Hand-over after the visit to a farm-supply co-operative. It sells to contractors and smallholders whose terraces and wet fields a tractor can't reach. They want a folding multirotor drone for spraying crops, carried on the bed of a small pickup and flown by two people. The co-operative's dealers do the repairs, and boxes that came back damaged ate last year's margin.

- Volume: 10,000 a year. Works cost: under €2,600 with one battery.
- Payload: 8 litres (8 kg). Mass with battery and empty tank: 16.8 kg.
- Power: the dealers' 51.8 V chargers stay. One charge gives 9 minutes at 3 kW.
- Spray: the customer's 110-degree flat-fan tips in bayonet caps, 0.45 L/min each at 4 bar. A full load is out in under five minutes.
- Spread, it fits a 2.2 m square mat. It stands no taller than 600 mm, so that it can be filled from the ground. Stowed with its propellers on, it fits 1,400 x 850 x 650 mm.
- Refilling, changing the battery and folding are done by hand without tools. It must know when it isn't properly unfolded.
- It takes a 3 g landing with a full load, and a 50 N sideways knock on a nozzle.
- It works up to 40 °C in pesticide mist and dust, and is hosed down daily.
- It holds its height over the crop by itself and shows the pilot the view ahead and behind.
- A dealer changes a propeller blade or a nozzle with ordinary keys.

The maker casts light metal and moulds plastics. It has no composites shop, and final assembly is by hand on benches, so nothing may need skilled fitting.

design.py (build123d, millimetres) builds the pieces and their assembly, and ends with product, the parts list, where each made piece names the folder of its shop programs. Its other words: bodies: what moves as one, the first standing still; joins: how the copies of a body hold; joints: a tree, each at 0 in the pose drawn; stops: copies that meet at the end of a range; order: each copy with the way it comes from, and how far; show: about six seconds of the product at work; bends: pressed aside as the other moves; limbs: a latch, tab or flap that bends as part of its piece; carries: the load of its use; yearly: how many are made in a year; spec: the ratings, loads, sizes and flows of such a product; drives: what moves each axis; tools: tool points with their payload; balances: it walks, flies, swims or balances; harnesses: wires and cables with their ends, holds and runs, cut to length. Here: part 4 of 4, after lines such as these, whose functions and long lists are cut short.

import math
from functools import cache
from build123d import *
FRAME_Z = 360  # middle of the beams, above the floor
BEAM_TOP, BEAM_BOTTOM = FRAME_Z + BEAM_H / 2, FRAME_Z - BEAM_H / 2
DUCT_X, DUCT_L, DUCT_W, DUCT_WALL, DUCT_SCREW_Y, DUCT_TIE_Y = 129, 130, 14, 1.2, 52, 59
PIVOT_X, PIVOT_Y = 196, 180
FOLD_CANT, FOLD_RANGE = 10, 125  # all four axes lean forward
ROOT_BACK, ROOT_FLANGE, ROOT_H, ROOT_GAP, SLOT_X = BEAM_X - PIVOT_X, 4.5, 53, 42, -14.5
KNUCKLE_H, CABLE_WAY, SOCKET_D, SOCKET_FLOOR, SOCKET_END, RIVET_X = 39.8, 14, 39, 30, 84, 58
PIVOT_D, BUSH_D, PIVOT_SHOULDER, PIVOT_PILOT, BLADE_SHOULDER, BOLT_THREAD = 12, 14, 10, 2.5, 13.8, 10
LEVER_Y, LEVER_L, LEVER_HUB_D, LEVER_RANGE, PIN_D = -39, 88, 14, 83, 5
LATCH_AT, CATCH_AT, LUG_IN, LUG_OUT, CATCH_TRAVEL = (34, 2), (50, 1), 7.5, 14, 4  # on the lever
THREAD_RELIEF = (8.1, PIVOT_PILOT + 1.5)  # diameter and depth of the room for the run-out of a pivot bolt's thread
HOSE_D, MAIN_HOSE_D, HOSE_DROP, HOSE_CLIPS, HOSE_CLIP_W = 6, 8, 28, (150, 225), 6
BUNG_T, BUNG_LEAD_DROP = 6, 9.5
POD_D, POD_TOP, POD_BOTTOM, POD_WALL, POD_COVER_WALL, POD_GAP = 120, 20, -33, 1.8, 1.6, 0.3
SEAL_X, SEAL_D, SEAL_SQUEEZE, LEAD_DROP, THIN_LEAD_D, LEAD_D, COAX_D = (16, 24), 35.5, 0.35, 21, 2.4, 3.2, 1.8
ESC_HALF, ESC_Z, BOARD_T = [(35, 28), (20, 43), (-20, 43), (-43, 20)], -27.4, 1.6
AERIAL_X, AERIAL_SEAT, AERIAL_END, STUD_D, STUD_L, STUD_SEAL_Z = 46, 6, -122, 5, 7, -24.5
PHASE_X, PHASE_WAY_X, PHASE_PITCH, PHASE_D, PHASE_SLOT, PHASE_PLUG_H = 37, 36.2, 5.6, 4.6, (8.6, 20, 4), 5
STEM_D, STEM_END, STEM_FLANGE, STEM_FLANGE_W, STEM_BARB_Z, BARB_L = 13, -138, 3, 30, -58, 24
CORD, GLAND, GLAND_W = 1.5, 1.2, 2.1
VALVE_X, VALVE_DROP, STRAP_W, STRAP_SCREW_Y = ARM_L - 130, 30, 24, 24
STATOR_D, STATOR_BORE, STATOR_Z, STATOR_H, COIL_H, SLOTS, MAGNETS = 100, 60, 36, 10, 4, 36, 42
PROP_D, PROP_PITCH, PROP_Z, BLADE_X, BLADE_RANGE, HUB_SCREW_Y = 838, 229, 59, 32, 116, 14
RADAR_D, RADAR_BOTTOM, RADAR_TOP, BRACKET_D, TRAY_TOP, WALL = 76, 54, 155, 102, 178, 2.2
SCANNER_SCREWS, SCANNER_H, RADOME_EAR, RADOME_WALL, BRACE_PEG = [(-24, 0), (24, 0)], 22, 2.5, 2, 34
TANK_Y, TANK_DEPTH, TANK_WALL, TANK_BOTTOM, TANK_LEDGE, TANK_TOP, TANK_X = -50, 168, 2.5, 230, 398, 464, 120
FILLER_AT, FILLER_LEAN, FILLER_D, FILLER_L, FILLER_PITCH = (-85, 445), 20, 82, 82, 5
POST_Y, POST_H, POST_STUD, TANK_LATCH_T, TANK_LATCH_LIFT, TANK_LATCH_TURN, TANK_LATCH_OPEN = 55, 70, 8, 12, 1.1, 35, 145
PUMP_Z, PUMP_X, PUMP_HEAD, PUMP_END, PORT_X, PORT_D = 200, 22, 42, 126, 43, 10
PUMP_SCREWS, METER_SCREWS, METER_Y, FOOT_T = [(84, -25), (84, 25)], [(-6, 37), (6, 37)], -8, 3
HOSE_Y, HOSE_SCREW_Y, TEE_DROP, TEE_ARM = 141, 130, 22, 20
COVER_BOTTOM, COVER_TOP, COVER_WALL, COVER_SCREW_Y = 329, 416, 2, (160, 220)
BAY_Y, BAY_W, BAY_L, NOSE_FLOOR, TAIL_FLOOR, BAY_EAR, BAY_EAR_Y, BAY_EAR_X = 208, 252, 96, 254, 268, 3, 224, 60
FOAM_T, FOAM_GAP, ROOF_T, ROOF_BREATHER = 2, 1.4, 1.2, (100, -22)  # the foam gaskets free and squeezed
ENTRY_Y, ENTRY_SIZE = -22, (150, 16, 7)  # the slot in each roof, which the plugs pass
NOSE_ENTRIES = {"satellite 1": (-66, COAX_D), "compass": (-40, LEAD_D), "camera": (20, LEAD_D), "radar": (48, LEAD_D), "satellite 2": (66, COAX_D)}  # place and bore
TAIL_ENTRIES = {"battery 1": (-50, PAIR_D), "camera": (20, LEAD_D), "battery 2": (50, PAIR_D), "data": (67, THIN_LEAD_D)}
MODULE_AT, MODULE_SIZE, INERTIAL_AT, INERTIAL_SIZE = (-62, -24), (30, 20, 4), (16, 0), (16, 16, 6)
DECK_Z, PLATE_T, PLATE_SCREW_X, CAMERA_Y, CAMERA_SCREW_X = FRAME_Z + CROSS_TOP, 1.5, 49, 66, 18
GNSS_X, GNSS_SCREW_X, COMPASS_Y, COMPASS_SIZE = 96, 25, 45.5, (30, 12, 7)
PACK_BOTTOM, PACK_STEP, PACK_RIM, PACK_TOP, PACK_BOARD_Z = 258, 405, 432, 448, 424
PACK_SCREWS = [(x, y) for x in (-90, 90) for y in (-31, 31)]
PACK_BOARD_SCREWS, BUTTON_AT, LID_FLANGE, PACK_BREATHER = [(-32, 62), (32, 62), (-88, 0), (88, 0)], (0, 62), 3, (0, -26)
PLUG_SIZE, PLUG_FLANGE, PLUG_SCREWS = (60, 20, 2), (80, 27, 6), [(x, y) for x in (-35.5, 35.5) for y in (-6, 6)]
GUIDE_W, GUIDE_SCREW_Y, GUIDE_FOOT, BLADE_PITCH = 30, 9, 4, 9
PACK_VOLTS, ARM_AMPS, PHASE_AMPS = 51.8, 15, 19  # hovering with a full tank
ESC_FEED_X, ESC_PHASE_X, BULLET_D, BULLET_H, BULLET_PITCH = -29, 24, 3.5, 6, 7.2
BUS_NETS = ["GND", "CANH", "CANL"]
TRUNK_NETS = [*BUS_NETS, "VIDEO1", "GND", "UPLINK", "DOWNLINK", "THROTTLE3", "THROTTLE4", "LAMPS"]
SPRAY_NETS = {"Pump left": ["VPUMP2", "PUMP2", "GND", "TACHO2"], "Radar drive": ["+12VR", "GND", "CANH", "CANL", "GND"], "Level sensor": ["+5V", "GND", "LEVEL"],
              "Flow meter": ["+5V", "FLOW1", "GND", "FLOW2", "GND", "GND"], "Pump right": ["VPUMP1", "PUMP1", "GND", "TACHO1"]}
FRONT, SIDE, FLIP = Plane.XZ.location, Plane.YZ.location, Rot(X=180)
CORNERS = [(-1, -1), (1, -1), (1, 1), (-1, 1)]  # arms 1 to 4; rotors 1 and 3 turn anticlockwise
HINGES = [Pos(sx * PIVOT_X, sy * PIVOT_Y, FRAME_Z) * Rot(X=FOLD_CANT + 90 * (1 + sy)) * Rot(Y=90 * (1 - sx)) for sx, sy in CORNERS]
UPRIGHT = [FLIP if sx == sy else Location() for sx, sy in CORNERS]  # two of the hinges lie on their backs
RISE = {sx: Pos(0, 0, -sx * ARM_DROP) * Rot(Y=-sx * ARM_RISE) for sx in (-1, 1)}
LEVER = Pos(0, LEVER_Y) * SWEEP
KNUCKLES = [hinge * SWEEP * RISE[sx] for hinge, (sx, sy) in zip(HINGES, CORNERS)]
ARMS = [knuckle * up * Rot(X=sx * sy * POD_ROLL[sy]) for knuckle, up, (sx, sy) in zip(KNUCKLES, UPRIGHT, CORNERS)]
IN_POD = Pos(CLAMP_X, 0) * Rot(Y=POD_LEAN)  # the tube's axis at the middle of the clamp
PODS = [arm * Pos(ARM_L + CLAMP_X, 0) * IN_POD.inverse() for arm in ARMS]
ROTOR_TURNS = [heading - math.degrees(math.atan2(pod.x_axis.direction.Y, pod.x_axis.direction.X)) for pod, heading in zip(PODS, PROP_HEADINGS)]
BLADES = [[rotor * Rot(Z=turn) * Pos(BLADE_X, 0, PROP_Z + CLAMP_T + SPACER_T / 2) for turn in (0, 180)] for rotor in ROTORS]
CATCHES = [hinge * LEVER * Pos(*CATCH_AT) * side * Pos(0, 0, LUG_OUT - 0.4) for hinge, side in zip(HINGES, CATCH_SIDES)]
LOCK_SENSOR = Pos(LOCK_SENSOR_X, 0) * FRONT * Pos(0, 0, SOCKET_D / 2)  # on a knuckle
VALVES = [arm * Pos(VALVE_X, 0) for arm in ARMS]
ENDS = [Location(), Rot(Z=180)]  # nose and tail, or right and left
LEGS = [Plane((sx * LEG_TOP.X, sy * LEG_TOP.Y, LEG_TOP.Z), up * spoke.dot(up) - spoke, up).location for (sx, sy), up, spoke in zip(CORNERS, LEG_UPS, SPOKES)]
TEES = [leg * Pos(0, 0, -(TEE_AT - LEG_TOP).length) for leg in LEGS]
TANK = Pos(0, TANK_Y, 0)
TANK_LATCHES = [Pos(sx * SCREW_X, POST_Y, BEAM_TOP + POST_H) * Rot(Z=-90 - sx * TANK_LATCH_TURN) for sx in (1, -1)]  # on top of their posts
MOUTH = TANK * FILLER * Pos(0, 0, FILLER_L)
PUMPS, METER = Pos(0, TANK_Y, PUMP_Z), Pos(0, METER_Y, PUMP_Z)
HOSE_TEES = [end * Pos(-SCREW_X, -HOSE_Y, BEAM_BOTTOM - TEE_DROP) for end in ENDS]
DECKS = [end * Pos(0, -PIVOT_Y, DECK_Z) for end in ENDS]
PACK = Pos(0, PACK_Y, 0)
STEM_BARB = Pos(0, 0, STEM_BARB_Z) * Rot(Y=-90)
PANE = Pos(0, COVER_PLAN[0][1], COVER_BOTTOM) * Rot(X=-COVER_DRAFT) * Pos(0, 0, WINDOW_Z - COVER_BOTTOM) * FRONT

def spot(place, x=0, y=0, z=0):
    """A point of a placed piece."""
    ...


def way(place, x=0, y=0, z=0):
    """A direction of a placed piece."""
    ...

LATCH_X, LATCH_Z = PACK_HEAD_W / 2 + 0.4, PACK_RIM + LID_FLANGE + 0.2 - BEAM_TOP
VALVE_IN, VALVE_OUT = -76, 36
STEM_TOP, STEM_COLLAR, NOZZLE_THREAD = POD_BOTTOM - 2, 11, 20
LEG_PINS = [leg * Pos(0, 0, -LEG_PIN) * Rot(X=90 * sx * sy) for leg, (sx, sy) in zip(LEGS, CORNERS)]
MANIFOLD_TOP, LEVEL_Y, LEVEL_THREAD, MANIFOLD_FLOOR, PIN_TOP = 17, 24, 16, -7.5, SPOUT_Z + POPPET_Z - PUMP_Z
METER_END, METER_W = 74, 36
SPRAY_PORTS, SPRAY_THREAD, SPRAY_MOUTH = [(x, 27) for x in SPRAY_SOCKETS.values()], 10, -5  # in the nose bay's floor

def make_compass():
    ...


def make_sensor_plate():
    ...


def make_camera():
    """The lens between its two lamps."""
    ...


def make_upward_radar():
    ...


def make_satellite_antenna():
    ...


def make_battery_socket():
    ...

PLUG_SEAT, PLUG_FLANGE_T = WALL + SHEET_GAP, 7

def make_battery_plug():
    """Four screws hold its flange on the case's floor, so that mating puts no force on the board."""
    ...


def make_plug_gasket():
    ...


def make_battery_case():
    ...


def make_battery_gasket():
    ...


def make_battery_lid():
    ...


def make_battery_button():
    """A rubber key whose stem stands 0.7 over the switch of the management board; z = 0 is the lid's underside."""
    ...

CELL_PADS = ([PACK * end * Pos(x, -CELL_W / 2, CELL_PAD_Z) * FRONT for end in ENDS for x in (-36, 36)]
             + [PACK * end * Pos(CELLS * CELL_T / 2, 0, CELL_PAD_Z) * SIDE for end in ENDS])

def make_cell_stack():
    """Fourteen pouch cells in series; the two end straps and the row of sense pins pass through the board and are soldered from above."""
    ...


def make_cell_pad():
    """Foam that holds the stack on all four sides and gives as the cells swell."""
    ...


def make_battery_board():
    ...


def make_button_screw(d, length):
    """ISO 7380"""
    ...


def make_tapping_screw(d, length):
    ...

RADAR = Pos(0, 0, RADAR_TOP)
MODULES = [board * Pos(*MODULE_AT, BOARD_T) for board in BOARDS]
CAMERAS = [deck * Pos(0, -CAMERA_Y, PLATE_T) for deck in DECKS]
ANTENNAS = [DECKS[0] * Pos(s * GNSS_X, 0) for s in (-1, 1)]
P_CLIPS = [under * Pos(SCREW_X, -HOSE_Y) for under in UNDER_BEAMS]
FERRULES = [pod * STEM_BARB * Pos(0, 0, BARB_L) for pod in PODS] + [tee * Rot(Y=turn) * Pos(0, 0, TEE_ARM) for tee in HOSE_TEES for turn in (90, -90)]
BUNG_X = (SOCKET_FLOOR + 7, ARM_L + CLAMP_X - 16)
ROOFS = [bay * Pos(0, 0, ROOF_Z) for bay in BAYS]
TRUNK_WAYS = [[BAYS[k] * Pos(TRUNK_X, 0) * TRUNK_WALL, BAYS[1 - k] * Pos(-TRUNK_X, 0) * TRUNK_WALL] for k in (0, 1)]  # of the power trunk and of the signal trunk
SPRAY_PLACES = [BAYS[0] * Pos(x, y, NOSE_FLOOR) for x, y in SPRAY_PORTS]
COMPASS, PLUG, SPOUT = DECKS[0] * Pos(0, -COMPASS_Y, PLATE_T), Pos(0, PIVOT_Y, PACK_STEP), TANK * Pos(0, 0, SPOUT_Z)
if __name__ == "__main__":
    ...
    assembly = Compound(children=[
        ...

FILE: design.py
        COMPASS * make_compass(),  # Compass-1
        *[deck * make_sensor_plate() for deck in DECKS],  # Sensor plate
        *[place * make_camera() for place in CAMERAS],  # Camera
        *[place * Pos(s * CAMERA_SCREW_X, 0, -PLATE_T) * FLIP * make_button_screw(3, 8) for place in CAMERAS for s in (-1, 1)],  # Camera screw
        DECKS[0] * Pos(0, 0, PLATE_T) * make_upward_radar(),  # Upward radar-1
        DECKS[1] * Pos(0, 0, PLATE_T) * make_battery_socket(),  # Battery socket-1
        *[deck * Pos(s * PLATE_SCREW_X, 0, PLATE_T + BAY_EAR) * make_button_screw(3, 10) for deck in DECKS for s in (-1, 1)],  # Plate screw
        *[place * make_satellite_antenna() for place in ANTENNAS],  # Satellite antenna
        *[place * Pos(s * GNSS_SCREW_X, 0, BAY_EAR) * make_button_screw(3, 8) for place in ANTENNAS for s in (-1, 1)],  # Antenna screw

        PACK * make_battery_case(),  # Battery case-1
        PACK * make_battery_lid(),  # Battery lid-1
        PACK * Pos(0, 0, PACK_BOTTOM + WALL) * make_cell_stack(),  # Cell stack-1
        PACK * Pos(0, 0, PACK_BOARD_Z) * make_battery_board(),  # Battery board-1
        PLUG * make_battery_plug(),  # Battery plug-1
        PLUG * Pos(0, 0, WALL) * make_plug_gasket(),  # Plug gasket-1
        *[PLUG * Pos(x, y) * FLIP * make_button_screw(3, 10) for x, y in PLUG_SCREWS],  # Plug screw
        PACK * Pos(0, 0, PACK_RIM - FOAM_T) * make_battery_gasket(),  # Battery gasket-1
        *[place * make_cell_pad() for place in CELL_PADS],  # Cell pad
        PACK * Pos(*BUTTON_AT, PACK_TOP - WALL) * make_battery_button(),  # Battery button-1
        *[PACK * Pos(x, y, PACK_BOARD_Z + BOARD_T) * make_tapping_screw(2.9, 9.5) for x, y in PACK_BOARD_SCREWS],  # Battery board screw
        *[PACK * Pos(x, y, PACK_RIM + LID_FLANGE) * make_tapping_screw(2.9, 13) for x, y in PACK_SCREWS],  # Battery lid screw
    ])


# ======== The product

def made(material, finish, *names, **words):
    return {name: {"folder": name.lower().replace(" ", "_"), "material": material, "finish": finish, **words} for name in names}


def bought(name, sold_as, material, finish, grams, **words):
    return {name: {"bought": sold_as, "material": material, "finish": finish, "grams": grams, **words}}


def standard(sold_as, *names):
    return {name: {"bought": sold_as, "material": "stainless steel 304", "finish": "stainless steel"} for name in names}


def thread(male, d, pitch, z0, z1, at=(0, 0)):
    return {"male": male, "d": d, "pitch": pitch, "from": [*at, z0], "to": [*at, z1]}


def copies(name, count, set_number=1):
    """The copies of a piece that belong to one arm, side or end, which has count of them."""
    return [f"{name}-{(set_number - 1) * count + i + 1}" for i in range(count)]


def one_each(number, *names):
    return [f"{name}-{number}" for name in names]


def put(names, place=Location(), x=0, y=0, z=0, travel=40):
    step = {"put": [names] if isinstance(names, str) else names}
    return step | {"from": way(place, x, y, z), "travel": travel} if x or y or z else step


def hinge_joint(name, on, place, **words):
    return {"name": name, "type": "hinge", "on": on, "moves": name, "at": spot(place), "axis": way(place, z=1), **words}


BLACK, BLACK_METAL, RUBBER = "#1c1d20 plastic", "#202124 anodised", "black rubber"
MOTOR = "frameless brushless outrunner motor 100 x 10, 36 slots, 84 KV, 52 V, 2500 W peak"
PUMP = "brushless motor 52 V 25 W with controller and diaphragm pump head, 1.5 L/min, 4.5 bar"
SCANNER = "scanning radar unit 24 GHz with brushless motor, 12 V 12 W"
NOZZLE = "flat-fan nozzle 110-01 with anti-drip valve, screen and bayonet cap, M10 male"
CATCH = "mini index plunger M6, pin 3, travel 4"
RIVET = "stainless dome-head blind rivet ISO 15983 4 x 10"  # aluminium would corrode against the carbon
STUD = [thread(True, STUD_D, 0.8, AERIAL_SEAT, AERIAL_SEAT + STUD_L)]
SPRAY_SOCKET, SOCKET_THREAD = "sealed M8 panel socket for circuit boards, IP67, 60 V, ", [thread(True, SPRAY_THREAD, 0.75, SPRAY_MOUTH, COVER_WALL)]

pieces = {
    **made("aluminium 6063-T6", BLACK_METAL, "Crossbeam", "Side beam right", "Side beam left", "Skid", "Brace"),
    **made("aluminium 6061-T6", BLACK_METAL, "Blade clamp"),
    **made("aluminium 5052-H32", BLACK_METAL, "Sensor plate", "Bay roof"),
    **made("aluminium A380", "black paint", "Hinge root", "Knuckle right", "Knuckle left", "Motor base", "Motor bell", "Avionics lid", "Lock lever", "Hub spacer",
           "Motor mount", "Pod clamp", "Pod cover"),
    **made("stainless steel 303", "stainless steel", "Motor shaft"),
    **made("stainless steel 304", "stainless steel", "Pivot bolt", threads=[thread(True, 8, 1.25, -PIVOT_SHOULDER - 1.25, -PIVOT_SHOULDER - BOLT_THREAD)]),
    **made("stainless steel 304", "stainless steel", "Blade bolt", threads=[thread(True, 6, 1, -BLADE_SHOULDER - 1, -BLADE_SHOULDER - BOLT_THREAD)]),
    **made("PA6-GF30", BLACK, "Valve housing", "Valve strap", "Leg socket a", "Leg socket b",
           "Brace tee", "Brace tee cap", "Pump tray", "Radar bracket", "Battery guide", "Nozzle stem", "Tank latch"),
    **made("PA6-GF30", BLACK, "Blade ccw", "Blade cw"),
    **made("acetal (POM)", "#d8d8d2 plastic", "Hose tee"),
    **made("acetal (POM)", BLACK, "Manifold"),  # black, so that its pin throws no light back into the level sensor
    **made("TPU", RUBBER, "Arm clip", "Hose clip", "Tank seat"),
    **made("rubber EPDM", RUBBER, "Foot", "Cable grommet", "Tube bung", "Pod bung", "Pod seal", "Phase grommet", "Nose cable seal", "Tail cable seal", "Power grommet", "Signal grommet",
           "Socket gasket", "Plug gasket", "Latch washer"),
    **made("foam", RUBBER, "Pod gasket", "Bay gasket", "Battery gasket", "Cell pad"),  # closed-cell, adhesive on one side
    **made("rubber FKM", RUBBER, "Cap gasket"),
    **made("silicone", "grey rubber", "Thermal pad", "Avionics gasket", "Battery button"),
    **made("PVC", BLACK, "Cable duct"),
    **made("ASA", "#8b8992 plastic", "Radome"),
    **made("PC-ABS", "#e6e4df plastic", "Nose cover"),
    **made("PC-ABS", BLACK, "Tail cover", "Nose bay", "Tail bay"),
    **made("PC-ABS V0", "#3a3c40 plastic", "Battery case", "Battery lid"),
    **made("PC", "#15161a plastic", "Camera window"),
    **made("HDPE", "#ecebdc plastic", "Tank"),
    **made("PP", BLACK, "Tank cap"),
    **made("FR4", "green", "Controller board", "Flight board", "Power board", "Battery board"),
    **bought("Front arm tube", "carbon-epoxy tube 32 x 29 x 401, drilled for a front arm", "carbon fibre", BLACK, 89),
    **bought("Rear arm tube", "carbon-epoxy tube 32 x 29 x 401, drilled for a rear arm", "carbon fibre", BLACK, 89),
    **bought("Stator", MOTOR, "electrical steel", "dark green paint", 205),
    **bought("Winding", MOTOR, "copper", "copper", 135),
    **bought("Magnet ring", MOTOR, "nickel-plated steel and NdFeB", "nickel", 122),
    **bought("Pump right", PUMP, "PA6-GF30", BLACK, 215),
    **bought("Pump left", PUMP, "PA6-GF30", BLACK, 215),
    **bought("Pump rotor", PUMP, "stainless steel", "stainless steel", 60),
    **bought("Radar drive", SCANNER, "aluminium", "aluminium", 130, threads=[thread(False, 3, 0.5, 0, -8, at) for at in SCANNER_SCREWS]),
    **bought("Radar antenna", SCANNER, "aluminium", "green", 110),
    **bought("Nozzle body", NOZZLE, "PP", BLACK, 17, threads=[thread(True, 10, 1.5, -STEM_COLLAR, NOZZLE_THREAD - STEM_COLLAR)]),
    **bought("Nozzle cap", NOZZLE, "acetal (POM)", "#b8382c plastic", 6),
    **bought("Nozzle screen", NOZZLE, "stainless steel 316", "stainless steel", 1),
    **bought("Nozzle tip", NOZZLE, "acetal (POM)", "#e0762c plastic", 2),
    **bought("Spray valve", "coaxial 2/2 solenoid valve for liquids, 12 V 3 W, hose 6 x 4", "PP", "#8b8992 plastic", 55),
    **bought("Flow meter", "two-channel electromagnetic flow meter 5 V 0.5 W, 0.25 to 5 L/min", "PP", "#3a3c40 plastic", 130),
    **bought("Level sensor", "optical liquid level sensor M8, 5 V", "PPSU", "#d8d8d2 plastic", 5, threads=[thread(True, 8, 1.25, 0, -LEVEL_THREAD)]),
    **bought("Tank outlet", "self-closing tank coupling plug 16 with finger strainer", "PP", BLACK, 9),
    **bought("Outlet grommet", "tank grommet 16 x 22 x 15", "rubber FKM", RUBBER, 4),
    **bought("Vent valve", "snap-in duckbill vent for a 4.5 hole", "rubber FKM", RUBBER, 0.2),
    **bought("Latch post", "hexagon standoff M6 x 70, 10 across flats, male and female", "aluminium", "aluminium", 16,
             threads=[thread(True, 6, 1, 0, -POST_STUD), thread(False, 6, 1, POST_H, POST_H - 12)]),
    **bought("Ferrule", "crimp ferrule for a line of 6 outside, 13 long", "stainless steel 304", "stainless steel", 1),
    **bought("Main ferrule", "crimp ferrule for a line of 8 outside, 13 long", "stainless steel 304", "stainless steel", 1.4),
    **bought("Catch body", CATCH, "stainless steel 303", "stainless steel", 3, threads=[thread(True, 6, 1, -0.5, -5.4)]),
    **bought("Catch plunger", CATCH, "stainless steel pin with a PA6 knob", BLACK, 2),
    **bought("Lock sensor", "potted linear Hall sensor for a 4.1 hole, 3.3 V, 150 mT", "PBT", BLACK, 0.3),
    **bought("Pivot bush", "flanged plain bush 12 x 14 x 7, flange 20, plastic", "filled pa6 with solid lubricant", "dark grey plastic", 0.65),
    **bought("Tube rivet", RIVET, "stainless steel 304", "stainless steel", 1.1, set=True),
    **bought("Rivet mandrel", RIVET, "stainless steel 304", "stainless steel", 0.43),
    **bought("Wave washer", "wave spring washer for bearing 6001, 27.6 x 23 x 0.3, 40 N", "spring steel", "bright steel", 0.43, flexible=True),
    **bought("Circlip", "shaft circlip DIN 471 12 x 1, groove 11.5 x 1.1", "spring steel", "blackened spring steel", 0.5, flexible=True),
    **bought("Breather", "self-adhesive vent patch 10, membrane on a polyester carrier", "PET", "white plastic", 0.03),
    **bought("Limiter", "knurled flanged compression limiter M4, 6 x 5, flange 11", "stainless steel 303", "stainless steel", 1.2),
    **bought("Blade washer", "ptfe washer 8.2 x 24 x 1", "PTFE", "white plastic", 0.9),
    **bought("Hose P-clip", "nylon P-clip 6 mm, 10 wide, M4, black", "pa6", BLACK, 0.6, flexible=True),
    **bought("Radio aerial", "rod antenna 2.4 and 5.8 GHz, stud mount", "ABS", BLACK, 12, threads=STUD),
    **bought("Arm lamp", "potted LED position lamp 12 V 0.5 W, stud mount", "PC", "#8a1c20 plastic", 5, threads=STUD),
    **bought("Camera", "sealed FPV camera module with two LED lamps, 12 V 4 W", "aluminium", "black paint", 38, threads=[thread(False, 3, 0.5, 0, 8, (s * CAMERA_SCREW_X, 0)) for s in (-1, 1)]),
    **bought("Upward radar", "radar range sensor 24 GHz, 12 V 3 W", "PBT", BLACK, 60),
    **bought("Satellite antenna", "active multi-band GNSS patch antenna 40", "ABS", BLACK, 35),

    **bought("Satellite module", "dual-antenna RTK receiver module 30 x 20, 3.3 V 0.7 W, two U.FL", "FR4", "tin", 6),
    **bought("Radio module", "data and video link module 30 x 20, 5 V 1.5 W, two U.FL", "FR4", "tin", 6),
    **bought("Inertial unit", "vibration-isolated module with two six-axis inertial sensors, 16 x 16, 3.3 V 0.1 W", "FR4", "tin", 5),
    **bought("Compass", "potted three-axis compass module with CAN, 5 V 0.2 W", "PBT", BLACK, 5),
    **bought("Pump socket", SPRAY_SOCKET + "4 pins", "brass", "nickel", 6, threads=SOCKET_THREAD),
    **bought("Radar socket", SPRAY_SOCKET + "5 pins", "brass", "nickel", 6, threads=SOCKET_THREAD),
    **bought("Level socket", SPRAY_SOCKET + "3 pins", "brass", "nickel", 6, threads=SOCKET_THREAD),
    **bought("Meter socket", SPRAY_SOCKET + "6 pins", "brass", "nickel", 6, threads=SOCKET_THREAD),
    **bought("Socket nut", "panel nut M10 x 0.75", "brass", "nickel", 1.7, threads=[thread(False, SPRAY_THREAD, 0.75, 0, -3)]),
    **bought("Battery socket", "six-blade battery connector 120 A, aircraft side", "PBT-GF30", "#c99a3c plastic", 70),
    **bought("Battery plug", "six-blade battery connector 120 A, pack side, with panel flange", "PBT-GF30", BLACK, 48,
             threads=[thread(False, 3, 0.5, PLUG_SEAT, PLUG_SEAT + PLUG_FLANGE_T, at) for at in PLUG_SCREWS]),
    **bought("Cell stack", "14 lithium pouch cells in series, 51.8 V 9.5 Ah, with thermistor", "lithium cells", "aluminium", 3200),
    **standard("BEARING 6001", "Bearing outer", "Bearing inner"),
    # Every machine screw and shoulder bolt without a lock nut, and each stud and catch, is set with thread locker, which also seals it
    **standard("ISO4026 M6x12", "Stop screw"),
    **standard("ISO4762 M5x16", "Root screw"),
    **standard("ISO4762 M4x16", "Pod screw"),
    **standard("ISO4762 M4x12", "Motor screw", "Socket screw"),
    **standard("ISO4762 M3x10", "Rim screw"),
    **standard("ISO7380 M5x22", "Hub screw"),
    **standard("ISO7380 M4x10", "Clip screw", "Guide screw", "Hose screw"),
    **standard("ISO7380 M3x16", "Bay lug screw"),
    **standard("ISO7380 M3x10", "Seat screw", "Cover screw", "Bay screw", "Plate screw", "Plug screw"),
    **standard("ISO7380 M3x8", "Duct screw", "Scanner screw", "Avionics screw", "Camera screw", "Antenna screw", "Controller screw", "Stem screw"),
    **standard("ISO7380 M3x6", "Roof screw"),
    **standard("ISO4762 M4x35", "Leg screw"),
    **standard("ISO10511 M4", "Leg nut"),
    **standard("TAPPING 3.5x32", "Tee screw"),
    **standard("TAPPING 3.5x22", "Radar screw"),
    **standard("TAPPING 3.5x13", "Pump screw"),
    **standard("TAPPING 2.9x13", "Strap screw", "Battery lid screw"),
    **standard("TAPPING 2.9x9.5", "Board screw", "Battery board screw"),
    **standard("ISO10511 M6", "Blade nut"),
    **standard("ISO7089 M6", "Nut washer"),
    **standard("CLINCH M4", "Clinch nut"),
    **standard("ISO2338 5x50", "Lever pin"),
    **standard("ISO2338 5x28", "Latch pin"),
    "Lock magnet": {"bought": "MAGNET 5x2"},
    **{f"{name} O-ring": {"bought": f"ORING {bore}x{CORD}", "material": "rubber FKM"} for name, bore in (("Outlet", 13.5), ("Nozzle", 11), ("Sensor", 8.5), ("Port", 7.5), ("Stud", 7.5))},
}
for name, sx in (("Knuckle right", 1), ("Knuckle left", -1)):
    ears = [RISE[sx].inverse() * side for side in UPRIGHT[:2]]
    pieces[name]["threads"] = [{"male": False, "d": 8, "pitch": 1.25, "from": spot(ear, z=KNUCKLE_H / 2 - THREAD_RELIEF[1]), "to": spot(ear, z=CABLE_WAY / 2)} for ear in ears]

SIDE_BEAMS = ["Side beam right-1", "Side beam left-1"]
KNUCKLE_OF = ["Knuckle left-1", "Knuckle right-1", "Knuckle right-2", "Knuckle left-2"]
TUBE_OF = copies("Front arm tube", 2) + copies("Rear arm tube", 2)
STUD_OF = copies("Arm lamp", 2) + copies("Radio aerial", 2)
SOCKET_OF = ["Leg socket a-1", "Leg socket b-1", "Leg socket a-2", "Leg socket b-2"]
BLADES_OF = [copies("Blade ccw", 2, 1), copies("Blade cw", 2, 1), copies("Blade ccw", 2, 2), copies("Blade cw", 2, 2)]
PUMP_CASES = ["Pump right-1", "Pump left-1"]
SPRAY_SOCKET_OF = ["Pump socket-1", "Radar socket-1", "Level socket-1", "Meter socket-1", "Pump socket-2"]
TUBS, CABLE_SEALS = ["Nose bay-1", "Tail bay-1"], ["Nose cable seal-1", "Tail cable seal-1"]
PARKED = [round(pointing - 90 - turn) for pointing, turn in zip((168, 192, 90, -90), ROTOR_TURNS)]  # the rotors, turned so that their folded blades clear the frame


def blades_folded(n):
    return {f"blade {n}a": 88, f"blade {n}b": -88}


def unlocked(n):
    return {f"rotor {n}": PARKED[n - 1], **blades_folded(n), f"catch {n}": CATCH_TRAVEL, f"lever {n}": LEVER_RANGE}


bodies = {
    "frame": ["Crossbeam-1"],
    "radar": ["Radar antenna-1"], "pump 1": ["Pump rotor-1"], "pump 2": ["Pump rotor-2"],
    "tank": one_each(1, "Tank", "Outlet grommet", "Tank outlet", "Outlet O-ring"),
    "cap": one_each(1, "Tank cap", "Cap gasket", "Vent valve"),
    **{f"tank latch {n}": [f"Tank latch-{n}"] for n in (1, 2)},
    "battery": one_each(1, "Battery case", "Battery lid", "Cell stack", "Battery board", "Battery plug", "Battery button", "Battery gasket", "Plug gasket")
    + ["Breather-7", *copies("Battery board screw", 4), *copies("Battery lid screw", 4), *copies("Plug screw", 4), *copies("Cell pad", 6)],
}
joints = [
    hinge_joint("radar", "frame", RADAR * Pos(0, 0, -12)),
    *[hinge_joint(f"pump {n}", "frame", PUMPS * end * Pos(70, 0) * SIDE) for n, end in enumerate(ENDS, 1)],
    {"name": "tank", "type": "slide", "on": "frame", "moves": "tank", "at": spot(TANK, z=TANK_LEDGE), "axis": [0, 0, 1], "range": [0, 220], "comes_out": True,
     "after": {"tank latch 1": TANK_LATCH_OPEN, "tank latch 2": TANK_LATCH_OPEN}, "holds_by": "hand"},  # lifted out by its handle
    *[hinge_joint(f"tank latch {n}", "frame", place, holds_by=[f"Latch washer-{n}", f"Tank latch-{n}"])
      for n, place in enumerate((TANK_LATCHES[0] * FLIP, TANK_LATCHES[1]), 1)],  # they open over the battery's corners and come to lie along the beams
    hinge_joint("cap", "tank", MOUTH, type="screw", pitch=FILLER_PITCH, range=[0, 720], comes_out=True),
    {"name": "battery", "type": "slide", "on": "frame", "moves": "battery", "at": spot(PACK, z=BEAM_TOP), "axis": [0, 0, 1], "range": [0, 200], "comes_out": True,
     "after": {"battery latch 1": 4, "battery latch 2": 4}, "holds_by": "hand"},  # lifted out by its grip, it pushes the latches aside itself
]
limbs = [{"name": f"battery latch {n}", "of": f"Battery guide-{n}", "box": [[LATCH_X - 3, -GUIDE_W, GUIDE_FOOT + 2], [LATCH_X + 9, GUIDE_W, LATCH_Z + 18]],
          "at": spot(PACK * end, LATCH_X + 1.5, 0, BEAM_TOP + GUIDE_FOOT + 2), "axis": way(end, y=1), "range": [0, 4]} for n, end in enumerate(ENDS, 1)]
# The top of the key dishes and its stem goes straight down
limbs.append({"name": "battery key", "of": "Battery button-1", "box": [[-4, -4, -16], [4, 4, 4]], "at": spot(PACK * Pos(*BUTTON_AT), -6, 0, PACK_TOP), "axis": [0, 1, 0], "range": [0, 9]})
drives = [{"joint": "radar", "by": ["Radar drive-1", "Radar antenna-1"], "rated": 0.02, "peak": 0.05, "speed": 5400},
          *[{"joint": f"pump {n}", "by": [case, f"Pump rotor-{n}"], "rated": 0.06, "peak": 0.15, "speed": 18000} for n, case in enumerate(PUMP_CASES, 1)]]
stops = [{"joint": "battery", "at": 0, "between": ["Battery case-1", "Battery guide-1"]}]
joins = [["Outlet grommet-1", "Tank-1", "snap"], ["Tank outlet-1", "Outlet grommet-1", "snap"], ["Cap gasket-1", "Tank cap-1", "press"], ["Vent valve-1", "Tank cap-1", "snap"],
         ["Camera window-1", "Nose cover-1", "glue"], ["Camera window-2", "Tail cover-1", "glue"],
         ["Satellite module-1", "Flight board-1", "solder"], ["Radio module-1", "Power board-1", "solder"],
         ["Cell stack-1", "Battery case-1", "glue"], ["Cell stack-1", "Battery board-1", "solder"], ["Battery plug-1", "Battery board-1", "solder"],
         ["Battery button-1", "Battery lid-1", "snap"], ["Battery gasket-1", "Battery lid-1", "glue"], ["Breather-7", "Battery lid-1", "glue"],
         *[[foam, "Cell stack-1", "glue"] for foam in copies("Cell pad", 6)],
         ["Compass-1", "Sensor plate-1", "glue"], *[[part, "Flight board-1", "solder"] for part in ("Inertial unit-1", *SPRAY_SOCKET_OF)],
         *[[sleeve, f"Hose tee-{n}", "crimp"] for n in (1, 2) for sleeve in (*copies("Ferrule", 2, n + 2), f"Main ferrule-{n}")],
         *[[half, brace, "clamp"] for half in one_each(1, "Pump tray", "Radar bracket") for brace in copies("Brace", 4)],
         *[[nut, beam, "press"] for n, beam in enumerate(SIDE_BEAMS, 1) for nut in copies("Clinch nut", 2, n)]]

frame_steps, gear_steps, arm_steps, closing_steps, propeller_steps = [put(copies("Crossbeam", 2))], [], [], [], []
for n, (beam, end) in enumerate(zip(SIDE_BEAMS, ENDS), 1):
    frame_steps += [{"group": f"beam {n}", "steps": [put(beam), put(copies("Clinch nut", 2, n), end, x=-1)]}, put(f"@beam {n}", end, x=1)]
    joins += [*[[beam, crossbeam_copy, "glue"] for crossbeam_copy in copies("Crossbeam", 2)],  # sealant on the ends of the boxes
              *[[piece, f"Bay roof-{n}", "glue"] for piece in (f"Crossbeam-{n}", f"Bay gasket-{n}", f"Breather-{4 + n}")], [CABLE_SEALS[n - 1], f"Bay roof-{n}", "snap"],
              [f"Power grommet-{n}", TUBS[n - 1], "press"], [f"Signal grommet-{n}", TUBS[2 - n], "press"]]

for k, (hinge, arm, pod) in enumerate(zip(HINGES, ARMS, PODS)):
    n, knuckle_copy, tube = k + 1, KNUCKLE_OF[k], TUBE_OF[k]
    root_copy, lever_copy, base_copy, bell_copy, shaft_copy = one_each(n, "Hinge root", "Lock lever", "Motor base", "Motor bell", "Motor shaft")
    bushes, bolts, rivets, mandrels, hose_clips = (copies(name, 2, n) for name in ("Pivot bush", "Pivot bolt", "Tube rivet", "Rivet mandrel", "Hose clip"))
    bungs = one_each(n, "Tube bung", "Pod bung")
    outers, inners, clamps, washers = copies("Bearing outer", 2, n), copies("Bearing inner", 2, n), copies("Blade clamp", 2, n), copies("Blade washer", 4, n)
    nozzle = one_each(n, "Nozzle body", "Nozzle screen", "Nozzle tip", "Nozzle cap")
    bodies[f"arm {n}"] = [knuckle_copy, tube, STUD_OF[k], *bolts, *rivets, *mandrels, *hose_clips, *bungs, *outers, *nozzle, *copies("Pod screw", 4, n), *copies("Motor screw", 4, n),
                          *copies("Rim screw", 4, n), *copies("Controller screw", 4, n), *copies("Strap screw", 2, n), *copies("Stem screw", 4, n),
                          *one_each(n, "Latch pin", "Catch body", "Lock sensor", "Motor mount", "Pod clamp", "Pod cover", "Pod gasket", "Pod seal", "Phase grommet", "Stud O-ring", "Breather",
                                    "Controller board", "Thermal pad", "Motor base", "Stator", "Winding", "Wave washer",
                                    "Valve housing", "Valve strap", "Spray valve", "Nozzle stem", "Nozzle O-ring", "Ferrule")]
    bodies[f"lever {n}"] = one_each(n, "Lock lever", "Lock magnet")
    bodies[f"catch {n}"] = one_each(n, "Catch plunger")
    bodies[f"rotor {n}"] = [*one_each(n, "Motor bell", "Motor shaft", "Magnet ring", "Circlip", "Hub spacer"), *inners, *clamps, *washers,
                            *copies("Hub screw", 2, n), *copies("Blade bolt", 2, n), *copies("Nut washer", 2, n), *copies("Blade nut", 2, n)]
    first = unlocked(5 - n) | {f"arm {5 - n}": FOLD_RANGE} if n < 3 else {}  # the rear arms fold first
    joints += [hinge_joint(f"arm {n}", "frame", hinge, range=[0, FOLD_RANGE], after=first | unlocked(n), holds_by=[lever_copy, f"Latch pin-{n}"]),
               hinge_joint(f"lever {n}", "frame", hinge * LEVER * FLIP, range=[0, LEVER_RANGE], after={f"catch {n}": CATCH_TRAVEL}, holds_by=[f"Catch plunger-{n}", lever_copy]),
               hinge_joint(f"catch {n}", f"arm {n}", CATCHES[k], type="slide", range=[0, CATCH_TRAVEL], holds_by=one_each(n, "Catch body", "Catch plunger")),
               hinge_joint(f"rotor {n}", f"arm {n}", pod * Pos(0, 0, STATOR_Z))]
    for letter, blade_copy, place, washer in zip("ab", BLADES_OF[k], BLADES[k], washers[1::2]):
        bodies[f"blade {n}{letter}"] = [blade_copy]
        joints.append(hinge_joint(f"blade {n}{letter}", f"rotor {n}", place, range=[-BLADE_RANGE, BLADE_RANGE], holds_by=[washer, blade_copy]))
    drives.append({"joint": f"rotor {n}", "by": one_each(n, "Stator", "Magnet ring"), "rated": 2.8, "peak": 5, "speed": 18600})
    stops.append({"joint": f"arm {n}", "at": 0, "between": [knuckle_copy, f"Stop screw-{n}"]})
    joins += [[tube, knuckle_copy, "glue"], [f"Lever pin-{n}", root_copy, "press"], [f"Latch pin-{n}", knuckle_copy, "press"], [f"Lock magnet-{n}", lever_copy, "glue"],
              [f"Cable grommet-{n}", SIDE_BEAMS[CORNERS[k][0] < 0], "snap"], [f"Stator-{n}", base_copy, "glue"], [f"Magnet ring-{n}", bell_copy, "glue"],
              [shaft_copy, bell_copy, "press"], [f"Circlip-{n}", shaft_copy, "snap"], [f"Foot-{n}", f"Skid-{1 + (CORNERS[k][0] < 0)}", "snap"],
              [f"Lock sensor-{n}", knuckle_copy, "glue"], [f"Breather-{n}", f"Pod cover-{n}", "glue"], [f"Phase grommet-{n}", f"Motor mount-{n}", "press"],
              *[[sleeve, SOCKET_OF[k], "press"] for sleeve in copies("Limiter", 2, n)],
              *[[piece, tube, "clamp"] for piece in one_each(n, "Motor mount", "Pod clamp", "Valve strap", "Valve housing")],
              *[[half, rod, "clamp"] for half in one_each(n, "Brace tee", "Brace tee cap") for rod in (f"Brace-{n}", f"Skid-{1 + (CORNERS[k][0] < 0)}")],
              *[[piece, tube, "press"] for piece in (*hose_clips, *bungs, f"Pod seal-{n}")], [f"Ferrule-{n}", f"Nozzle stem-{n}", "crimp"], [outers[0], base_copy, "press"],  # the upper outer ring slides in its seat, and its balls hold it
              # The bushes come oversize and the shaft is ground to k5; both are drawn at their nominal size
              *[[bush, root_copy, "press"] for bush in bushes], *[[inner, shaft_copy, "press"] for inner in inners]]

    frame_steps += [{"group": f"root {n}", "steps": [put(root_copy), *[put(bush, hinge * side, z=-1, travel=12) for bush, side in zip(bushes, UPRIGHT)], put(f"Stop screw-{n}", hinge, x=1)]},
                    put(f"@root {n}", hinge, x=1), put(copies("Root screw", 4, n), hinge, x=1, travel=75)]
    arm_steps += [
        {"group": f"tube {n}", "steps": [put(tube), put(bungs[0], arm, x=-1), put(hose_clips, arm, x=1, travel=300), put(f"Pod seal-{n}", arm, x=1, travel=15)]},
        {"group": f"arm {n}", "steps": [put(knuckle_copy), put(f"Latch pin-{n}", hinge, z=1), put(f"@tube {n}", arm, x=1, travel=60),
                                        *[put(pair, KNUCKLES[k] * side, z=1, travel=15) for *pair, side in zip(rivets, mandrels, UPRIGHT)],
                                        put(f"Lock sensor-{n}", KNUCKLES[k] * LOCK_SENSOR, z=1, travel=25), put(bungs[1], arm, x=1, travel=45)]},
        put(f"Cable grommet-{n}", hinge, x=1, travel=65), put(f"@arm {n}", hinge, x=1), *[put(bolt, hinge * side, z=1, travel=25) for bolt, side in zip(bolts, UPRIGHT)],
        {"group": f"lever {n}", "steps": [put(lever_copy), put(f"Lock magnet-{n}", hinge * LEVER, y=1, travel=10)]},
        {"put": [f"@lever {n}"], "path": [way(hinge * LEVER, y=-1) * 8, way(hinge, y=-1) * 50]}, put(f"Lever pin-{n}", CATCHES[k], z=1, travel=55), put(one_each(n, "Catch body", "Catch plunger"), CATCHES[k], z=1, travel=25),
        {"group": f"bell {n}", "steps": [put(bell_copy), put(shaft_copy, pod, z=1, travel=45), put(f"Magnet ring-{n}", pod, z=-1)]},
        {"group": f"mount {n}", "steps": [put(f"Motor mount-{n}"), put(f"Phase grommet-{n}", pod, z=1, travel=10)]},
        {"group": f"pod {n}", "steps": [put(base_copy), put(one_each(n, "Stator", "Winding"), pod, z=1), put([outers[0], inners[0]], pod, z=-1), put(f"Wave washer-{n}", pod, z=1),
                                        put([outers[1], inners[1]], pod, z=1), put(f"@bell {n}", pod, z=1), put(f"Circlip-{n}", pod, z=-1, travel=10),
                                        put(f"@mount {n}", pod, z=-1), put(copies("Motor screw", 4, n), pod, z=-1), put(STUD_OF[k], pod, z=-1),
                                        put(f"Stud O-ring-{n}", pod, z=-1, travel=110)]},
        put(f"@pod {n}", pod, z=1), put(f"Pod clamp-{n}", pod, z=-1), put(copies("Pod screw", 4, n), pod, z=-1),
        put(f"Controller board-{n}", pod, z=-1), put(copies("Controller screw", 4, n), pod, z=-1), put(f"Valve strap-{n}", arm, z=1),
        {"group": f"valve {n}", "steps": [put(f"Valve housing-{n}"), put(f"Spray valve-{n}", arm, z=1, travel=50)]},
        put(f"@valve {n}", arm, z=-1), put(copies("Strap screw", 2, n), arm, z=1)]
    closing_steps += [{"group": f"pod cover {n}", "steps": [put(f"Pod cover-{n}"), put(one_each(n, "Breather", "Thermal pad", "Pod gasket"), pod, z=1)]},
                      put(f"@pod cover {n}", pod, z=-1, travel=130), put(copies("Rim screw", 4, n), pod, z=-1), put(f"Nozzle stem-{n}", pod, z=-1),
                      put(copies("Stem screw", 4, n), pod, z=-1), put(f"Ferrule-{n}", pod, x=-1, travel=15),
                      {"group": f"nozzle {n}", "steps": [put(nozzle), put(f"Nozzle O-ring-{n}", pod, z=1)]}, put(f"@nozzle {n}", pod, z=-1, travel=25)]
    propeller_steps += [
        {"group": f"propeller {n}", "steps": [put(clamps[0]), *[put(layer, pod, z=1, travel=25) for layer in
                                                                (washers[0::2] + [f"Hub spacer-{n}"], BLADES_OF[k], washers[1::2], clamps[1], copies("Blade bolt", 2, n))],
                                              *[put(copies(name, 2, n), pod, z=-1, travel=15) for name in ("Nut washer", "Blade nut")]]},
        put(f"@propeller {n}", pod, z=1, travel=20), put(copies("Hub screw", 2, n), pod, z=1)]

for n, (end, unit) in enumerate(zip(ENDS, ("Upward radar-1", "Battery socket-1")), 1):
    frame_steps += [put(f"Arm clip-{n}", end, x=1), put(copies("Clip screw", 2, n), end, x=1), put(one_each(n, "Tank seat", "Battery guide"), z=1, travel=60),
                    put(copies("Seat screw", 2, n) + copies("Guide screw", 2, n), z=1),
                    {"group": f"camera {n}", "steps": [put(f"Sensor plate-{n}"), put(f"Camera-{n}", z=1), put(copies("Camera screw", 2, n), z=-1)]},
                    put(f"@camera {n}", z=1), put(unit, z=1), put(copies("Plate screw", 2, n), z=1),
                    {"group": f"roof {n}", "steps": [put(f"Bay roof-{n}"), put([CABLE_SEALS[n - 1], f"Breather-{4 + n}"], z=1, travel=10), put(f"Bay gasket-{n}", z=-1, travel=10)]},
                    put(f"@roof {n}", z=-1), put(copies("Roof screw", 2, n), z=-1)]
    steps = [put(f"Skid-{n}")]
    for k in ((1, 2), (0, 3))[n - 1]:
        steps += [put(f"Foot-{k + 1}", z=-1), put(SOCKET_OF[k], LEGS[k], z=1, travel=55),
                  *[{"put": [sleeve], "path": [[0, 0, -10], [0, 30 * s, 0]]} for sleeve, s in zip(copies("Limiter", 2, k + 1), (-1, 1))],
                  put(f"Leg screw-{k + 1}", LEG_PINS[k], z=1), put(f"Leg nut-{k + 1}", LEG_PINS[k], z=-1),
                  put(f"Brace tee-{k + 1}", TEES[k], y=1), put(f"Brace-{k + 1}", TEES[k], y=-1), put(f"Brace tee cap-{k + 1}", TEES[k], y=-1),
                  put(copies("Tee screw", 2, k + 1), TEES[k], y=-1)]
    gear_steps += [{"group": f"skid {n}", "steps": steps}, put(f"@skid {n}", z=-1)]

order = [
    *frame_steps, put([*copies("Satellite antenna", 2), "Compass-1"], z=1), put(copies("Antenna screw", 4), z=1),
    *gear_steps, *[put(screw, z=-1, travel=20) for screw in copies("Socket screw", 8)],
    {"group": "level sensor", "steps": [put("Level sensor-1"), put("Sensor O-ring-1", y=1)]},
    *[{"group": f"pump {n}", "steps": [put([case, f"Pump rotor-{n}"]), put(f"Port O-ring-{2 * n - 1}", x=2 * n - 3, travel=10), put(f"Port O-ring-{2 * n}", y=1, travel=10)]}
      for n, case in enumerate(PUMP_CASES, 1)],
    {"group": "pumps", "steps": [put("Manifold-1"), put("@level sensor", y=-1), put("@pump 1", x=1), put("@pump 2", x=-1),
                                 put("Flow meter-1", y=1), put("Pump tray-1", z=-1), put(copies("Pump screw", 6), z=1, travel=60)]},
    {"group": "radar", "steps": [put("Radar bracket-1"), put(one_each(1, "Radar drive", "Radar antenna"), z=-1), put(copies("Scanner screw", 2), z=1)]},
    put("@pumps", z=1), put("@radar", z=-1), put("Radome-1", z=-1, travel=100), put(copies("Radar screw", 4), z=-1),
    *arm_steps, put(copies("Cable duct", 2), z=-1), put(copies("Duct screw", 4), z=-1),
    {"group": "flight board", "steps": [put("Flight board-1"), put(SPRAY_SOCKET_OF, z=-1), put(one_each(1, "Satellite module", "Inertial unit", "Avionics gasket"), z=1),
                                        put("Avionics lid-1", z=1), put(copies("Avionics screw", 2), z=-1), put("Socket gasket-1", z=-1)]},
    {"group": "nose bay", "steps": [put("Nose bay-1"), put("@flight board", z=1, travel=90), put(copies("Socket nut", 5), z=-1), put(copies("Board screw", 6, 1), z=1, travel=80),
                                    put(["Power grommet-1", "Signal grommet-2"], z=1)]},
    {"group": "power board", "steps": [put("Power board-1"), put("Radio module-1", z=1)]},
    {"group": "tail bay", "steps": [put("Tail bay-1"), put("@power board", z=1, travel=80), put(copies("Board screw", 6, 2), z=1, travel=80),
                                    put(["Power grommet-2", "Signal grommet-1"], z=1)]},
    put("@nose bay", z=-1), put("@tail bay", z=-1), put(copies("Bay screw", 4) + copies("Bay lug screw", 4), z=-1),
    put(copies("Hose tee", 2) + copies("Hose P-clip", 2), z=-1), put(copies("Hose screw", 4), z=-1),
    *[put(f"Ferrule-{n}", place, z=1, travel=15) for n, place in enumerate(FERRULES[4:], 5)], put(copies("Main ferrule", 2), z=-1, travel=15),
    *closing_steps,
    {"group": "nose cover", "steps": [put("Nose cover-1"), put("Camera window-1", PANE, z=-1, travel=10)]},
    {"group": "tail cover", "steps": [put("Tail cover-1"), put("Camera window-2", ENDS[1] * PANE, z=-1, travel=10)]},
    put("@nose cover", z=1, travel=100), put("@tail cover", z=1, travel=100), put(copies("Cover screw", 8), z=1),
    *propeller_steps,
    {"group": "outlet", "steps": [put("Tank outlet-1"), put("Outlet O-ring-1", z=-1, travel=10)]},
    {"group": "cap", "steps": [put("Tank cap-1"), put("Cap gasket-1", MOUTH, z=-1), put("Vent valve-1", MOUTH, z=1)]},
    {"group": "tank", "steps": [put("Tank-1"), put("Outlet grommet-1", z=-1, travel=10), put("@outlet", z=-1), put("@cap", MOUTH, z=1, travel=25) | {"lead": FILLER_PITCH, "at": spot(MOUTH)}]},
    put("@tank", z=1, travel=220),
    put(copies("Latch post", 2), z=1), put(copies("Tank latch", 2), z=1), put(copies("Latch washer", 2), z=1), put(copies("Blade bolt", 2, 5), z=1),
    {"group": "cells", "steps": [put("Cell stack-1"), *[put(foam, place, z=1, travel=10) for foam, place in zip(copies("Cell pad", 6), CELL_PADS)]]},
    {"group": "battery board", "steps": [put("Battery board-1"), put("Battery plug-1", z=-1), put("Plug gasket-1", z=-1)]},
    {"group": "battery lid", "steps": [put("Battery lid-1"), put(["Battery button-1", "Battery gasket-1", "Breather-7"], z=-1)]},
    {"group": "battery", "steps": [put("Battery case-1"), put("@cells", z=1, travel=180), put("@battery board", z=1), put(copies("Plug screw", 4), z=-1),
                                   put(copies("Battery board screw", 4), z=1), put("@battery lid", z=1), put(copies("Battery lid screw", 4), z=1)]},
    put("@battery", z=1, travel=200),
]


# ======== Wires and hoses
# 51.8 V: battery (its board fuses, switches and guards it), 120 A peak, on two AWG10 pairs to the power board and on one to the flight board, all plugged with XT90.
#   Each arm takes 15 A hovering and 32 A peak through a 40 A fuse on AWG12 to its controller board, which gives each phase 19 A hovering;
#   each pump 0.5 A through a 1.5 A fuse on the flight board.
# 12 V, 1 A each: flight board, one for the scanning radar and one for front camera and upward radar; power board, for the rear camera; each controller board, for valve and lamp.
# 5 V, 1 A each: flight board, one for the controller alone, and one for flow meter, level sensor and compass, which also stands in for the first; power board, for the radio.
# One CAN bus on screened twisted pairs joins flight board, controller boards, radars, compass and battery; each controller board also has a throttle wire of its own.

SUPPLIES = ("VBAT", "VPUMP1", "VPUMP2", "+12V", "+12VR", "+5V", "+3V3S")
COLOURS = dict.fromkeys(SUPPLIES, "red") | {"GND": "black", "CANH": "yellow", "CANL": "green"}
PAIRS = "screened twisted-pair flex cable"
UP = (0, 0, 1)


def socket(board, ref, **words):
    return {"board": board, "ref": ref, **words}


def outlet(copy, by, place, at, out, **words):
    return {"on": copy, "by": by, "at": spot(place, *at), "out": way(place, *out), **words}


def passing(place, at, along, **words):
    return {"at": spot(place, *at), "along": way(place, *along), **words}


def wires(nets, start, end, size, amps=0.05, first=1):
    return [[net, f"{start}.{k}", f"{end}.{k}", f"{size} silicone {COLOURS.get(net.split('>')[-1], 'white')}", amps] for k, net in enumerate(nets, first)]


def cable(nets, start, end, kind, d, amps=0.05, first=1):
    """A sheathed cable; a screen lies on the pin of GND."""
    cores = [[net, str(k), str(k), COLOURS.get(net, ("white", "blue")[k % 2]), amps if net in (*SUPPLIES, "GND") or len(nets) == 2 else 0.05] for k, net in enumerate(nets, first)]
    return {"kind": f"{len(nets)}x{kind}", "d": d, "from": start, "to": end, "cores": cores}


def lead(name, after, unit, plug, nets, amps, *route, d=LEAD_D, holds=None):
    """The sheathed lead that a unit comes with, plugged into a board."""
    kind = PAIRS if any(net.startswith(("CAN", "VIDEO")) for net in nets) else "flex cable"
    return {"name": name, "after": after, "ends": {"unit": unit, "plug": plug}, "holds": holds or {}, "runs": [["unit", *route, "plug"]],
            "cables": [cable(nets, "unit", "plug", "0.14 " + kind, d, amps)]}


def entry(rear, name):
    """The hold of a lead in the seal of a bay's roof."""
    x, bore = (NOSE_ENTRIES, TAIL_ENTRIES)[rear][name]
    return {"seal": passing(ROOFS[rear], (x, ENTRY_Y, ROOF_T / 2), (0, 0, -1), by=CABLE_SEALS[rear])}


def hose(name, after, d, start, end, *route, holds=None, colour="black"):
    return {"name": name, "after": after, "ends": {"in": start, "out": end}, "holds": holds or {}, "runs": [["in", *route, "out"]],
            "cables": [{"kind": f"{colour} PU hose {d}x{d - 2}", "d": d, "from": "in", "to": "out"}]}


def coax(start, end):
    return {"kind": "RG178 coax", "d": COAX_D, "from": start, "to": end}


BAY_BOARDS, WORLD = ["Flight board-1", "Power board-1"], Location()
harnesses = []
for k, (hinge, arm, pod) in enumerate(zip(HINGES, ARMS, PODS)):
    n, (sx, sy), controller = k + 1, CORNERS[k], f"Controller board-{k + 1}"
    board, right, rear = BAY_BOARDS[k // 2], k % 2, k // 2
    screwed = f"Controller screw-{4 * n}"  # the feed is plugged in with the board in the hand, the rest from the side while the cover is off
    loom = {"name": f"Arm loom {n}", "after": TUBE_OF[k],  # it is drawn through the bare tube; bungs and grommet go over it afterwards
            "ends": {"feed": socket(board, f"J{1 + right}"), "bus": socket(board, f"J{3 + right}", keyed="length"),
                     "pod feed": socket(controller, "J1", exit=way(pod, x=1)), "pod bus": socket(controller, "J2", after=screwed)},
            "holds": {"fork": passing(WORLD, (sx * 104, sy * PIVOT_Y, FRAME_Z - 5), (sx, 0, 0.35)),
                      "grommet": passing(hinge, (ROOT_BACK, 0, 0), (1, 0, 0), by=f"Cable grommet-{n}"),
                      **{name: passing(arm, (x + BUNG_T / 2, 0, 0), (1, 0, 0), by=bung) for name, x, bung in zip(("inner", "outer"), BUNG_X, one_each(n, "Tube bung", "Pod bung"))},
                      "mouth": passing(arm, (BUNG_X[1] + 30, 0, 4), (1, 0, 0.2))},
            "runs": [["feed", 95 - 12 * rear, "fork", 49, "grommet"], {"via": ["grommet", 83, "inner", BUNG_X[1] - BUNG_X[0] + 0.6, "outer"], "cover": "braid"},
                     ["outer", 28, "mouth", 100, spot(pod, -36, 12, 7), spot(pod, -12, 22, 3), spot(pod, -2, 9, -2), "pod feed"],
                     ["bus", 115 - 12 * rear, "fork"], ["mouth", 44, spot(pod, -46, 8, -4), "pod bus"]],
            "wires": wires(["GND", f"VARM{n}>VBAT"], "feed", "pod feed", "AWG12", ARM_AMPS) + wires([f"THROTTLE{n}>THROTTLE"], "bus", "pod bus", "AWG26", first=4),
            "cables": [cable(BUS_NETS, "bus", "pod bus", "0.08 " + PAIRS, THIN_LEAD_D)]}
    if rear:
        loom["ends"] |= {"radio": outlet("Radio module-1", "U.FL", MODULES[1], (-8 * sx, 4, MODULE_SIZE[2]), UP, exit=[0, -1, 0], keyed="length"),
                         "aerial": outlet(STUD_OF[k], "U.FL", pod, (AERIAL_X, 4.9, -8), (0, 1, 0), exit=way(pod, x=-1, y=1), after=screwed)}
        loom["runs"] += [["radio", 175 - 30 * sx, (sx * 55, 190, 312), "fork"], ["mouth", 125, spot(pod, -44, 9, 3), spot(pod, -4, 18, 2), spot(pod, 30, 18, -6), "aerial"]]
        loom["cables"].append(coax("radio", "aerial"))
    valve = VALVES[k] * Pos(0, 0, -VALVE_DROP)
    clips = {name: passing(arm, (x, 0, -HOSE_DROP), (1, 0, 0), by=clip) for name, x, clip in zip(("inner", "outer"), HOSE_CLIPS, copies("Hose clip", 2, n))}
    beam_clip = {"beam": passing(P_CLIPS[rear], (0, 0, -HOSE_D / 2 - 1.2), (1, 0, 0), by=f"Hose P-clip-{rear + 1}")} if right else {}
    harnesses += [
        loom,
        {"name": f"Motor leads {n}", "after": f"Motor screw-{4 * n}",
         "ends": {"coils": outlet(f"Winding-{n}", "lead", pod, (PHASE_WAY_X, 0, STATOR_Z - COIL_H), (0, 0, -1), row=way(pod, y=1), pitch=PHASE_PITCH),
                  "plugs": outlet(controller, "bullet", pod, (ESC_PHASE_X, 0, ESC_Z + BOARD_T + BULLET_H), UP, row=way(pod, y=1), pitch=BULLET_PITCH,
                                  amps=50, mm2=4, after=screwed)},  # 3.5 mm gold bullets in the sockets J3
         "runs": [["coils", 42, spot(pod, PHASE_WAY_X, 0, POD_TOP - PHASE_PLUG_H), "plugs"]],
         "wires": [[phase, f"coils.{i}", f"plugs.{i}", "AWG12 silicone black", PHASE_AMPS] for i, phase in enumerate("UVW", 1)]},
        lead(f"Lock sensor lead {n}", f"Lock sensor-{n}", outlet(f"Lock sensor-{n}", "lead", KNUCKLES[k] * LOCK_SENSOR, (0, 0, -3), (0, 0, -1)),
             socket(controller, "J6", after=screwed, fitted_in_place=True), ["+3V3S", "GND", "LOCK"], 0.01, 356, "bung", 62, d=THIN_LEAD_D,
             holds={"bung": passing(arm, (BUNG_X[1] + BUNG_T / 2, 0, -BUNG_LEAD_DROP), (1, 0, 0), by=f"Pod bung-{n}")}),
        lead(f"Valve lead {n}", f"Strap screw-{2 * n}", outlet(f"Spray valve-{n}", "lead", valve, (17, 0, VALVE_DROP - LEAD_DROP), (1, 0, 0)),
             socket(controller, "J4", keyed="length", fitted_in_place=True), ["+12V", "VALVE"], 0.25, 60, "seal", 46, spot(pod, -40, -10, -8), d=THIN_LEAD_D,
             holds={"seal": passing(pod * IN_POD, (sum(SEAL_X) / 2, 0, -LEAD_DROP), (1, 0, 0), by=f"Pod seal-{n}")}),
        hose(f"Arm hose {n}", "Hose screw-4", HOSE_D, outlet(f"Hose tee-{rear + 1}", "fitting", HOSE_TEES[rear] * ENDS[1 - right], (TEE_ARM, 0, 0), (1, 0, 0)),
             outlet(f"Spray valve-{n}", "fitting", valve, (VALVE_IN, 0, 0), (-1, 0, 0)), *([261, "beam", 240] if right else [228 - 10 * rear]), "inner", 75.3, "outer", 52.3, holds=clips | beam_clip),
        hose(f"Nozzle hose {n}", f"Ferrule-{n}", HOSE_D, outlet(f"Spray valve-{n}", "fitting", valve, (VALVE_OUT, 0, 0), (1, 0, 0)),
             outlet(f"Nozzle stem-{n}", "fitting", pod * STEM_BARB, (0, 0, BARB_L), UP), 82, colour="white")]
    if not rear:
        harnesses.append(lead(f"Lamp lead {n}", screwed, outlet(STUD_OF[k], "lead", pod, (AERIAL_X, 4.9, 0), (0, 1, 0)), socket(controller, "J5", keyed="length"), ["+12V", "LAMP"], 0.05, 65, d=THIN_LEAD_D))

for n, (board, end) in enumerate(zip(BAY_BOARDS, ENDS), 1):
    side = 2 * n - 3
    ties = {name: passing(end, (DUCT_X, s * DUCT_TIE_Y, BEAM_BOTTOM - 8), (0, 1, 0), tie=f"Cable duct-{n}") for name, s in (("first", -1), ("second", 1))}
    kind = ("Power", "Signal")[n - 1]
    ties |= {name: {"by": grommet, "at": spot(place), "along": way(end, s, 2)}  # aslant, to pass the tank's corner
             for name, s, place, grommet in zip(("in", "out"), (1, -1), TRUNK_WAYS[n - 1], copies(f"{kind} grommet", 2))}
    trunk = ({"wires": wires(["GND", "VBAT"], "a", "b", "AWG10", 2 * ARM_AMPS + 2)} if n == 1 else
             {"wires": wires(TRUNK_NETS[5:], "a", "b", "AWG26", first=6),
              "cables": [cable(TRUNK_NETS[i:j], "a", "b", "0.08 " + PAIRS, THIN_LEAD_D, first=i + 1) for i, j in ((0, 3), (3, 5))]})
    harnesses += [
        {"name": f"{kind} trunk", "after": "Duct screw-4", "ends": {"a": socket(board, f"J{6 + n}"), "b": socket(BAY_BOARDS[2 - n], f"J{6 + n}")}, "holds": ties,
         "runs": [{"via": ["a", 67 + 4 * n, "in", 113, spot(end, DUCT_X - 2, -116, 316), "first", 119, "second", 113, spot(end, DUCT_X - 2, 116, 316), "out", 79 + 3 * n, "b"], "cover": "braid"}], **trunk},
        {"name": f"Battery lead {n}", "after": "Duct screw-4", "holds": entry(1, f"battery {n}"),
         "ends": {"socket": outlet("Battery socket-1", "lead", DECKS[1], (side * 33, -13, 11), (0, -1, 0)), "plug": socket("Power board-1", f"J{10 + n}", keyed="length")},
         "runs": [["socket", 82, "seal", 95, "plug"]], "wires": wires(["GND", "VBAT"], "socket", "plug", "AWG10", 2 * ARM_AMPS + 1)},
        lead(f"Camera lead {n}", "Duct screw-4", outlet(f"Camera-{n}", "lead", CAMERAS[n - 1], (0, 4, 0), (0, 0, -1)), socket(board, "J9", keyed="length"), ["+12V", "GND", f"VIDEO{n}", "LAMPS"], 0.33,
             58, "seal", 124 - 12 * n, holds=entry(n - 1, "camera")),
        {"name": f"Satellite lead {n}", "after": "Duct screw-4", "holds": entry(0, f"satellite {n}"),
         "ends": {"antenna": outlet(f"Satellite antenna-{n}", "lead", ANTENNAS[n - 1], (0, -19.6, 6), (0, -1, 0)),
                  "module": outlet("Satellite module-1", "U.FL", MODULES[0], (8 * side, 0, MODULE_SIZE[2]), UP, exit=[n - 1, 2 - n, 0], keyed="length")},
         "runs": [["antenna", 80, "seal", (106, 185)[n - 1], "module"]], "cables": [coax("antenna", "module")]},
        hose(f"Main hose {n}", "Hose screw-4", MAIN_HOSE_D, outlet("Flow meter-1", "fitting", METER, (side * METER_END, 0, 0), (side, 0, 0)),
             outlet(f"Hose tee-{n}", "fitting", HOSE_TEES[n - 1], (0, 0, -TEE_ARM), (0, 0, -1)), 225 + 5 * side, (side * 142, side * 55, 208))]

harnesses += [
    lead("Upward radar lead", "Duct screw-4", outlet("Upward radar-1", "lead", DECKS[0], (27.6, -28, 10), (1, 0, 0)), socket("Flight board-1", "J10", keyed="length"), ["+12V", *BUS_NETS], 0.25,
         80, "seal", 108, holds=entry(0, "radar")),
    lead("Compass lead", "Duct screw-4", outlet("Compass-1", "lead", COMPASS, (-COMPASS_SIZE[0] / 2, 0, 4), (-1, 0, 0)), socket("Flight board-1", "J5"), ["+5V", *BUS_NETS, "GND"], 0.05,
         70, "seal", 114, holds=entry(0, "compass")),
    lead("Battery data lead", "Duct screw-4", outlet("Battery socket-1", "lead", DECKS[1], (41, -8, 14), (1, 0, 0)), socket("Power board-1", "J10"), BUS_NETS, 0.05,
         95, "seal", 90, d=THIN_LEAD_D, holds=entry(1, "data"))]
SPRAY_OUTLETS = {"Pump left": (-105, TANK_Y - 19, PUMP_Z), "Radar drive": (0, -6, RADAR_TOP + 6.5), "Level sensor": (0, TANK_Y - LEVEL_Y - 10, PUMP_Z),
                 "Flow meter": (15, METER_Y - METER_W / 2, TRAY_TOP + 6), "Pump right": (105, TANK_Y - 19, PUMP_Z)}
SPRAY_ROUTES = {"Pump left": [155], "Pump right": [155], "Level sensor": [115], "Radar drive": [210, (0, -50, RADAR_TOP + 6.5), (-4, -90, RADAR_TOP + 6.5)], "Flow meter": [180, (15, -80, TRAY_TOP + 6)]}
for (unit, nets), copy, place in zip(SPRAY_NETS.items(), SPRAY_SOCKET_OF, SPRAY_PLACES):
    plug = outlet(copy, f"M8 {len(nets)}", place, (0, 0, SPRAY_MOUTH), (0, 0, -1), fitted_in_place=unit == "Radar drive")
    harnesses.append(lead(f"{unit} lead", "Bay screw-4", outlet(f"{unit}-1", "lead", WORLD, SPRAY_OUTLETS[unit], (0, -1, 0)), plug, nets, {"+12VR": 1, "+5V": 0.1}.get(nets[0], 0.5), *SPRAY_ROUTES[unit]))

ARM_NUMBERS = range(1, 5)
FLYING = {f"rotor {n}": 1440 * (-1) ** (n + 1) + angle for n, angle in enumerate(PARKED, 1)} | {"pump 1": 1440, "pump 2": 1440, "radar": 720}
FOLDING = [({name: value for n in ARM_NUMBERS for name, value in (blades_folded(n) | {f"catch {n}": CATCH_TRAVEL}).items()}, 0.4),
           ({f"lever {n}": LEVER_RANGE for n in ARM_NUMBERS}, 0.25), ({"arm 3": FOLD_RANGE, "arm 4": FOLD_RANGE}, 0.7), ({"arm 1": FOLD_RANGE, "arm 2": FOLD_RANGE}, 0.7)]
product = {
    "name": "Crop-spraying quadcopter, 8 litres",
    "yearly": 10000,
    "pieces": pieces, "bodies": bodies, "joins": joins, "joints": joints, "limbs": limbs, "stops": stops, "drives": drives, "order": order, "harnesses": harnesses,
    "bends": [[f"Arm clip-{1 + (sx < 0)}", tube] for tube, (sx, sy) in zip(TUBE_OF, CORNERS)],
    "balances": True,
    "tools": [{"on": "Tank-1", "at": spot(TANK, z=FRAME_Z), "payload_kg": 8}],
    "carries": [{"on": ["Tank-1"], "newtons": 80}],
    "show": [{"move": FLYING, "seconds": 3, "steady": True}, *[{"move": move, "seconds": time} for move, time in FOLDING],
             *[{"move": dict.fromkeys(move, 0), "seconds": time} for move, time in FOLDING[::-1]]],
    "spec": {"grams": 16800, "size": [None, None, 553], "volts": 51.8, "watts": 3000, "run_hours": 0.15,
             "flows": [{"of": "water", "bar": 4, "in": spot(PODS[0] * STEM_BARB, z=BARB_L - 1), "out": spot(PODS[0], z=STEM_END - 43), "bore": 2},
                       {"of": "water", "bar": 4, "in": spot(HOSE_TEES[0], z=1 - TEE_ARM), "out": spot(HOSE_TEES[0], TEE_ARM - 1), "bore": 2}]},
}
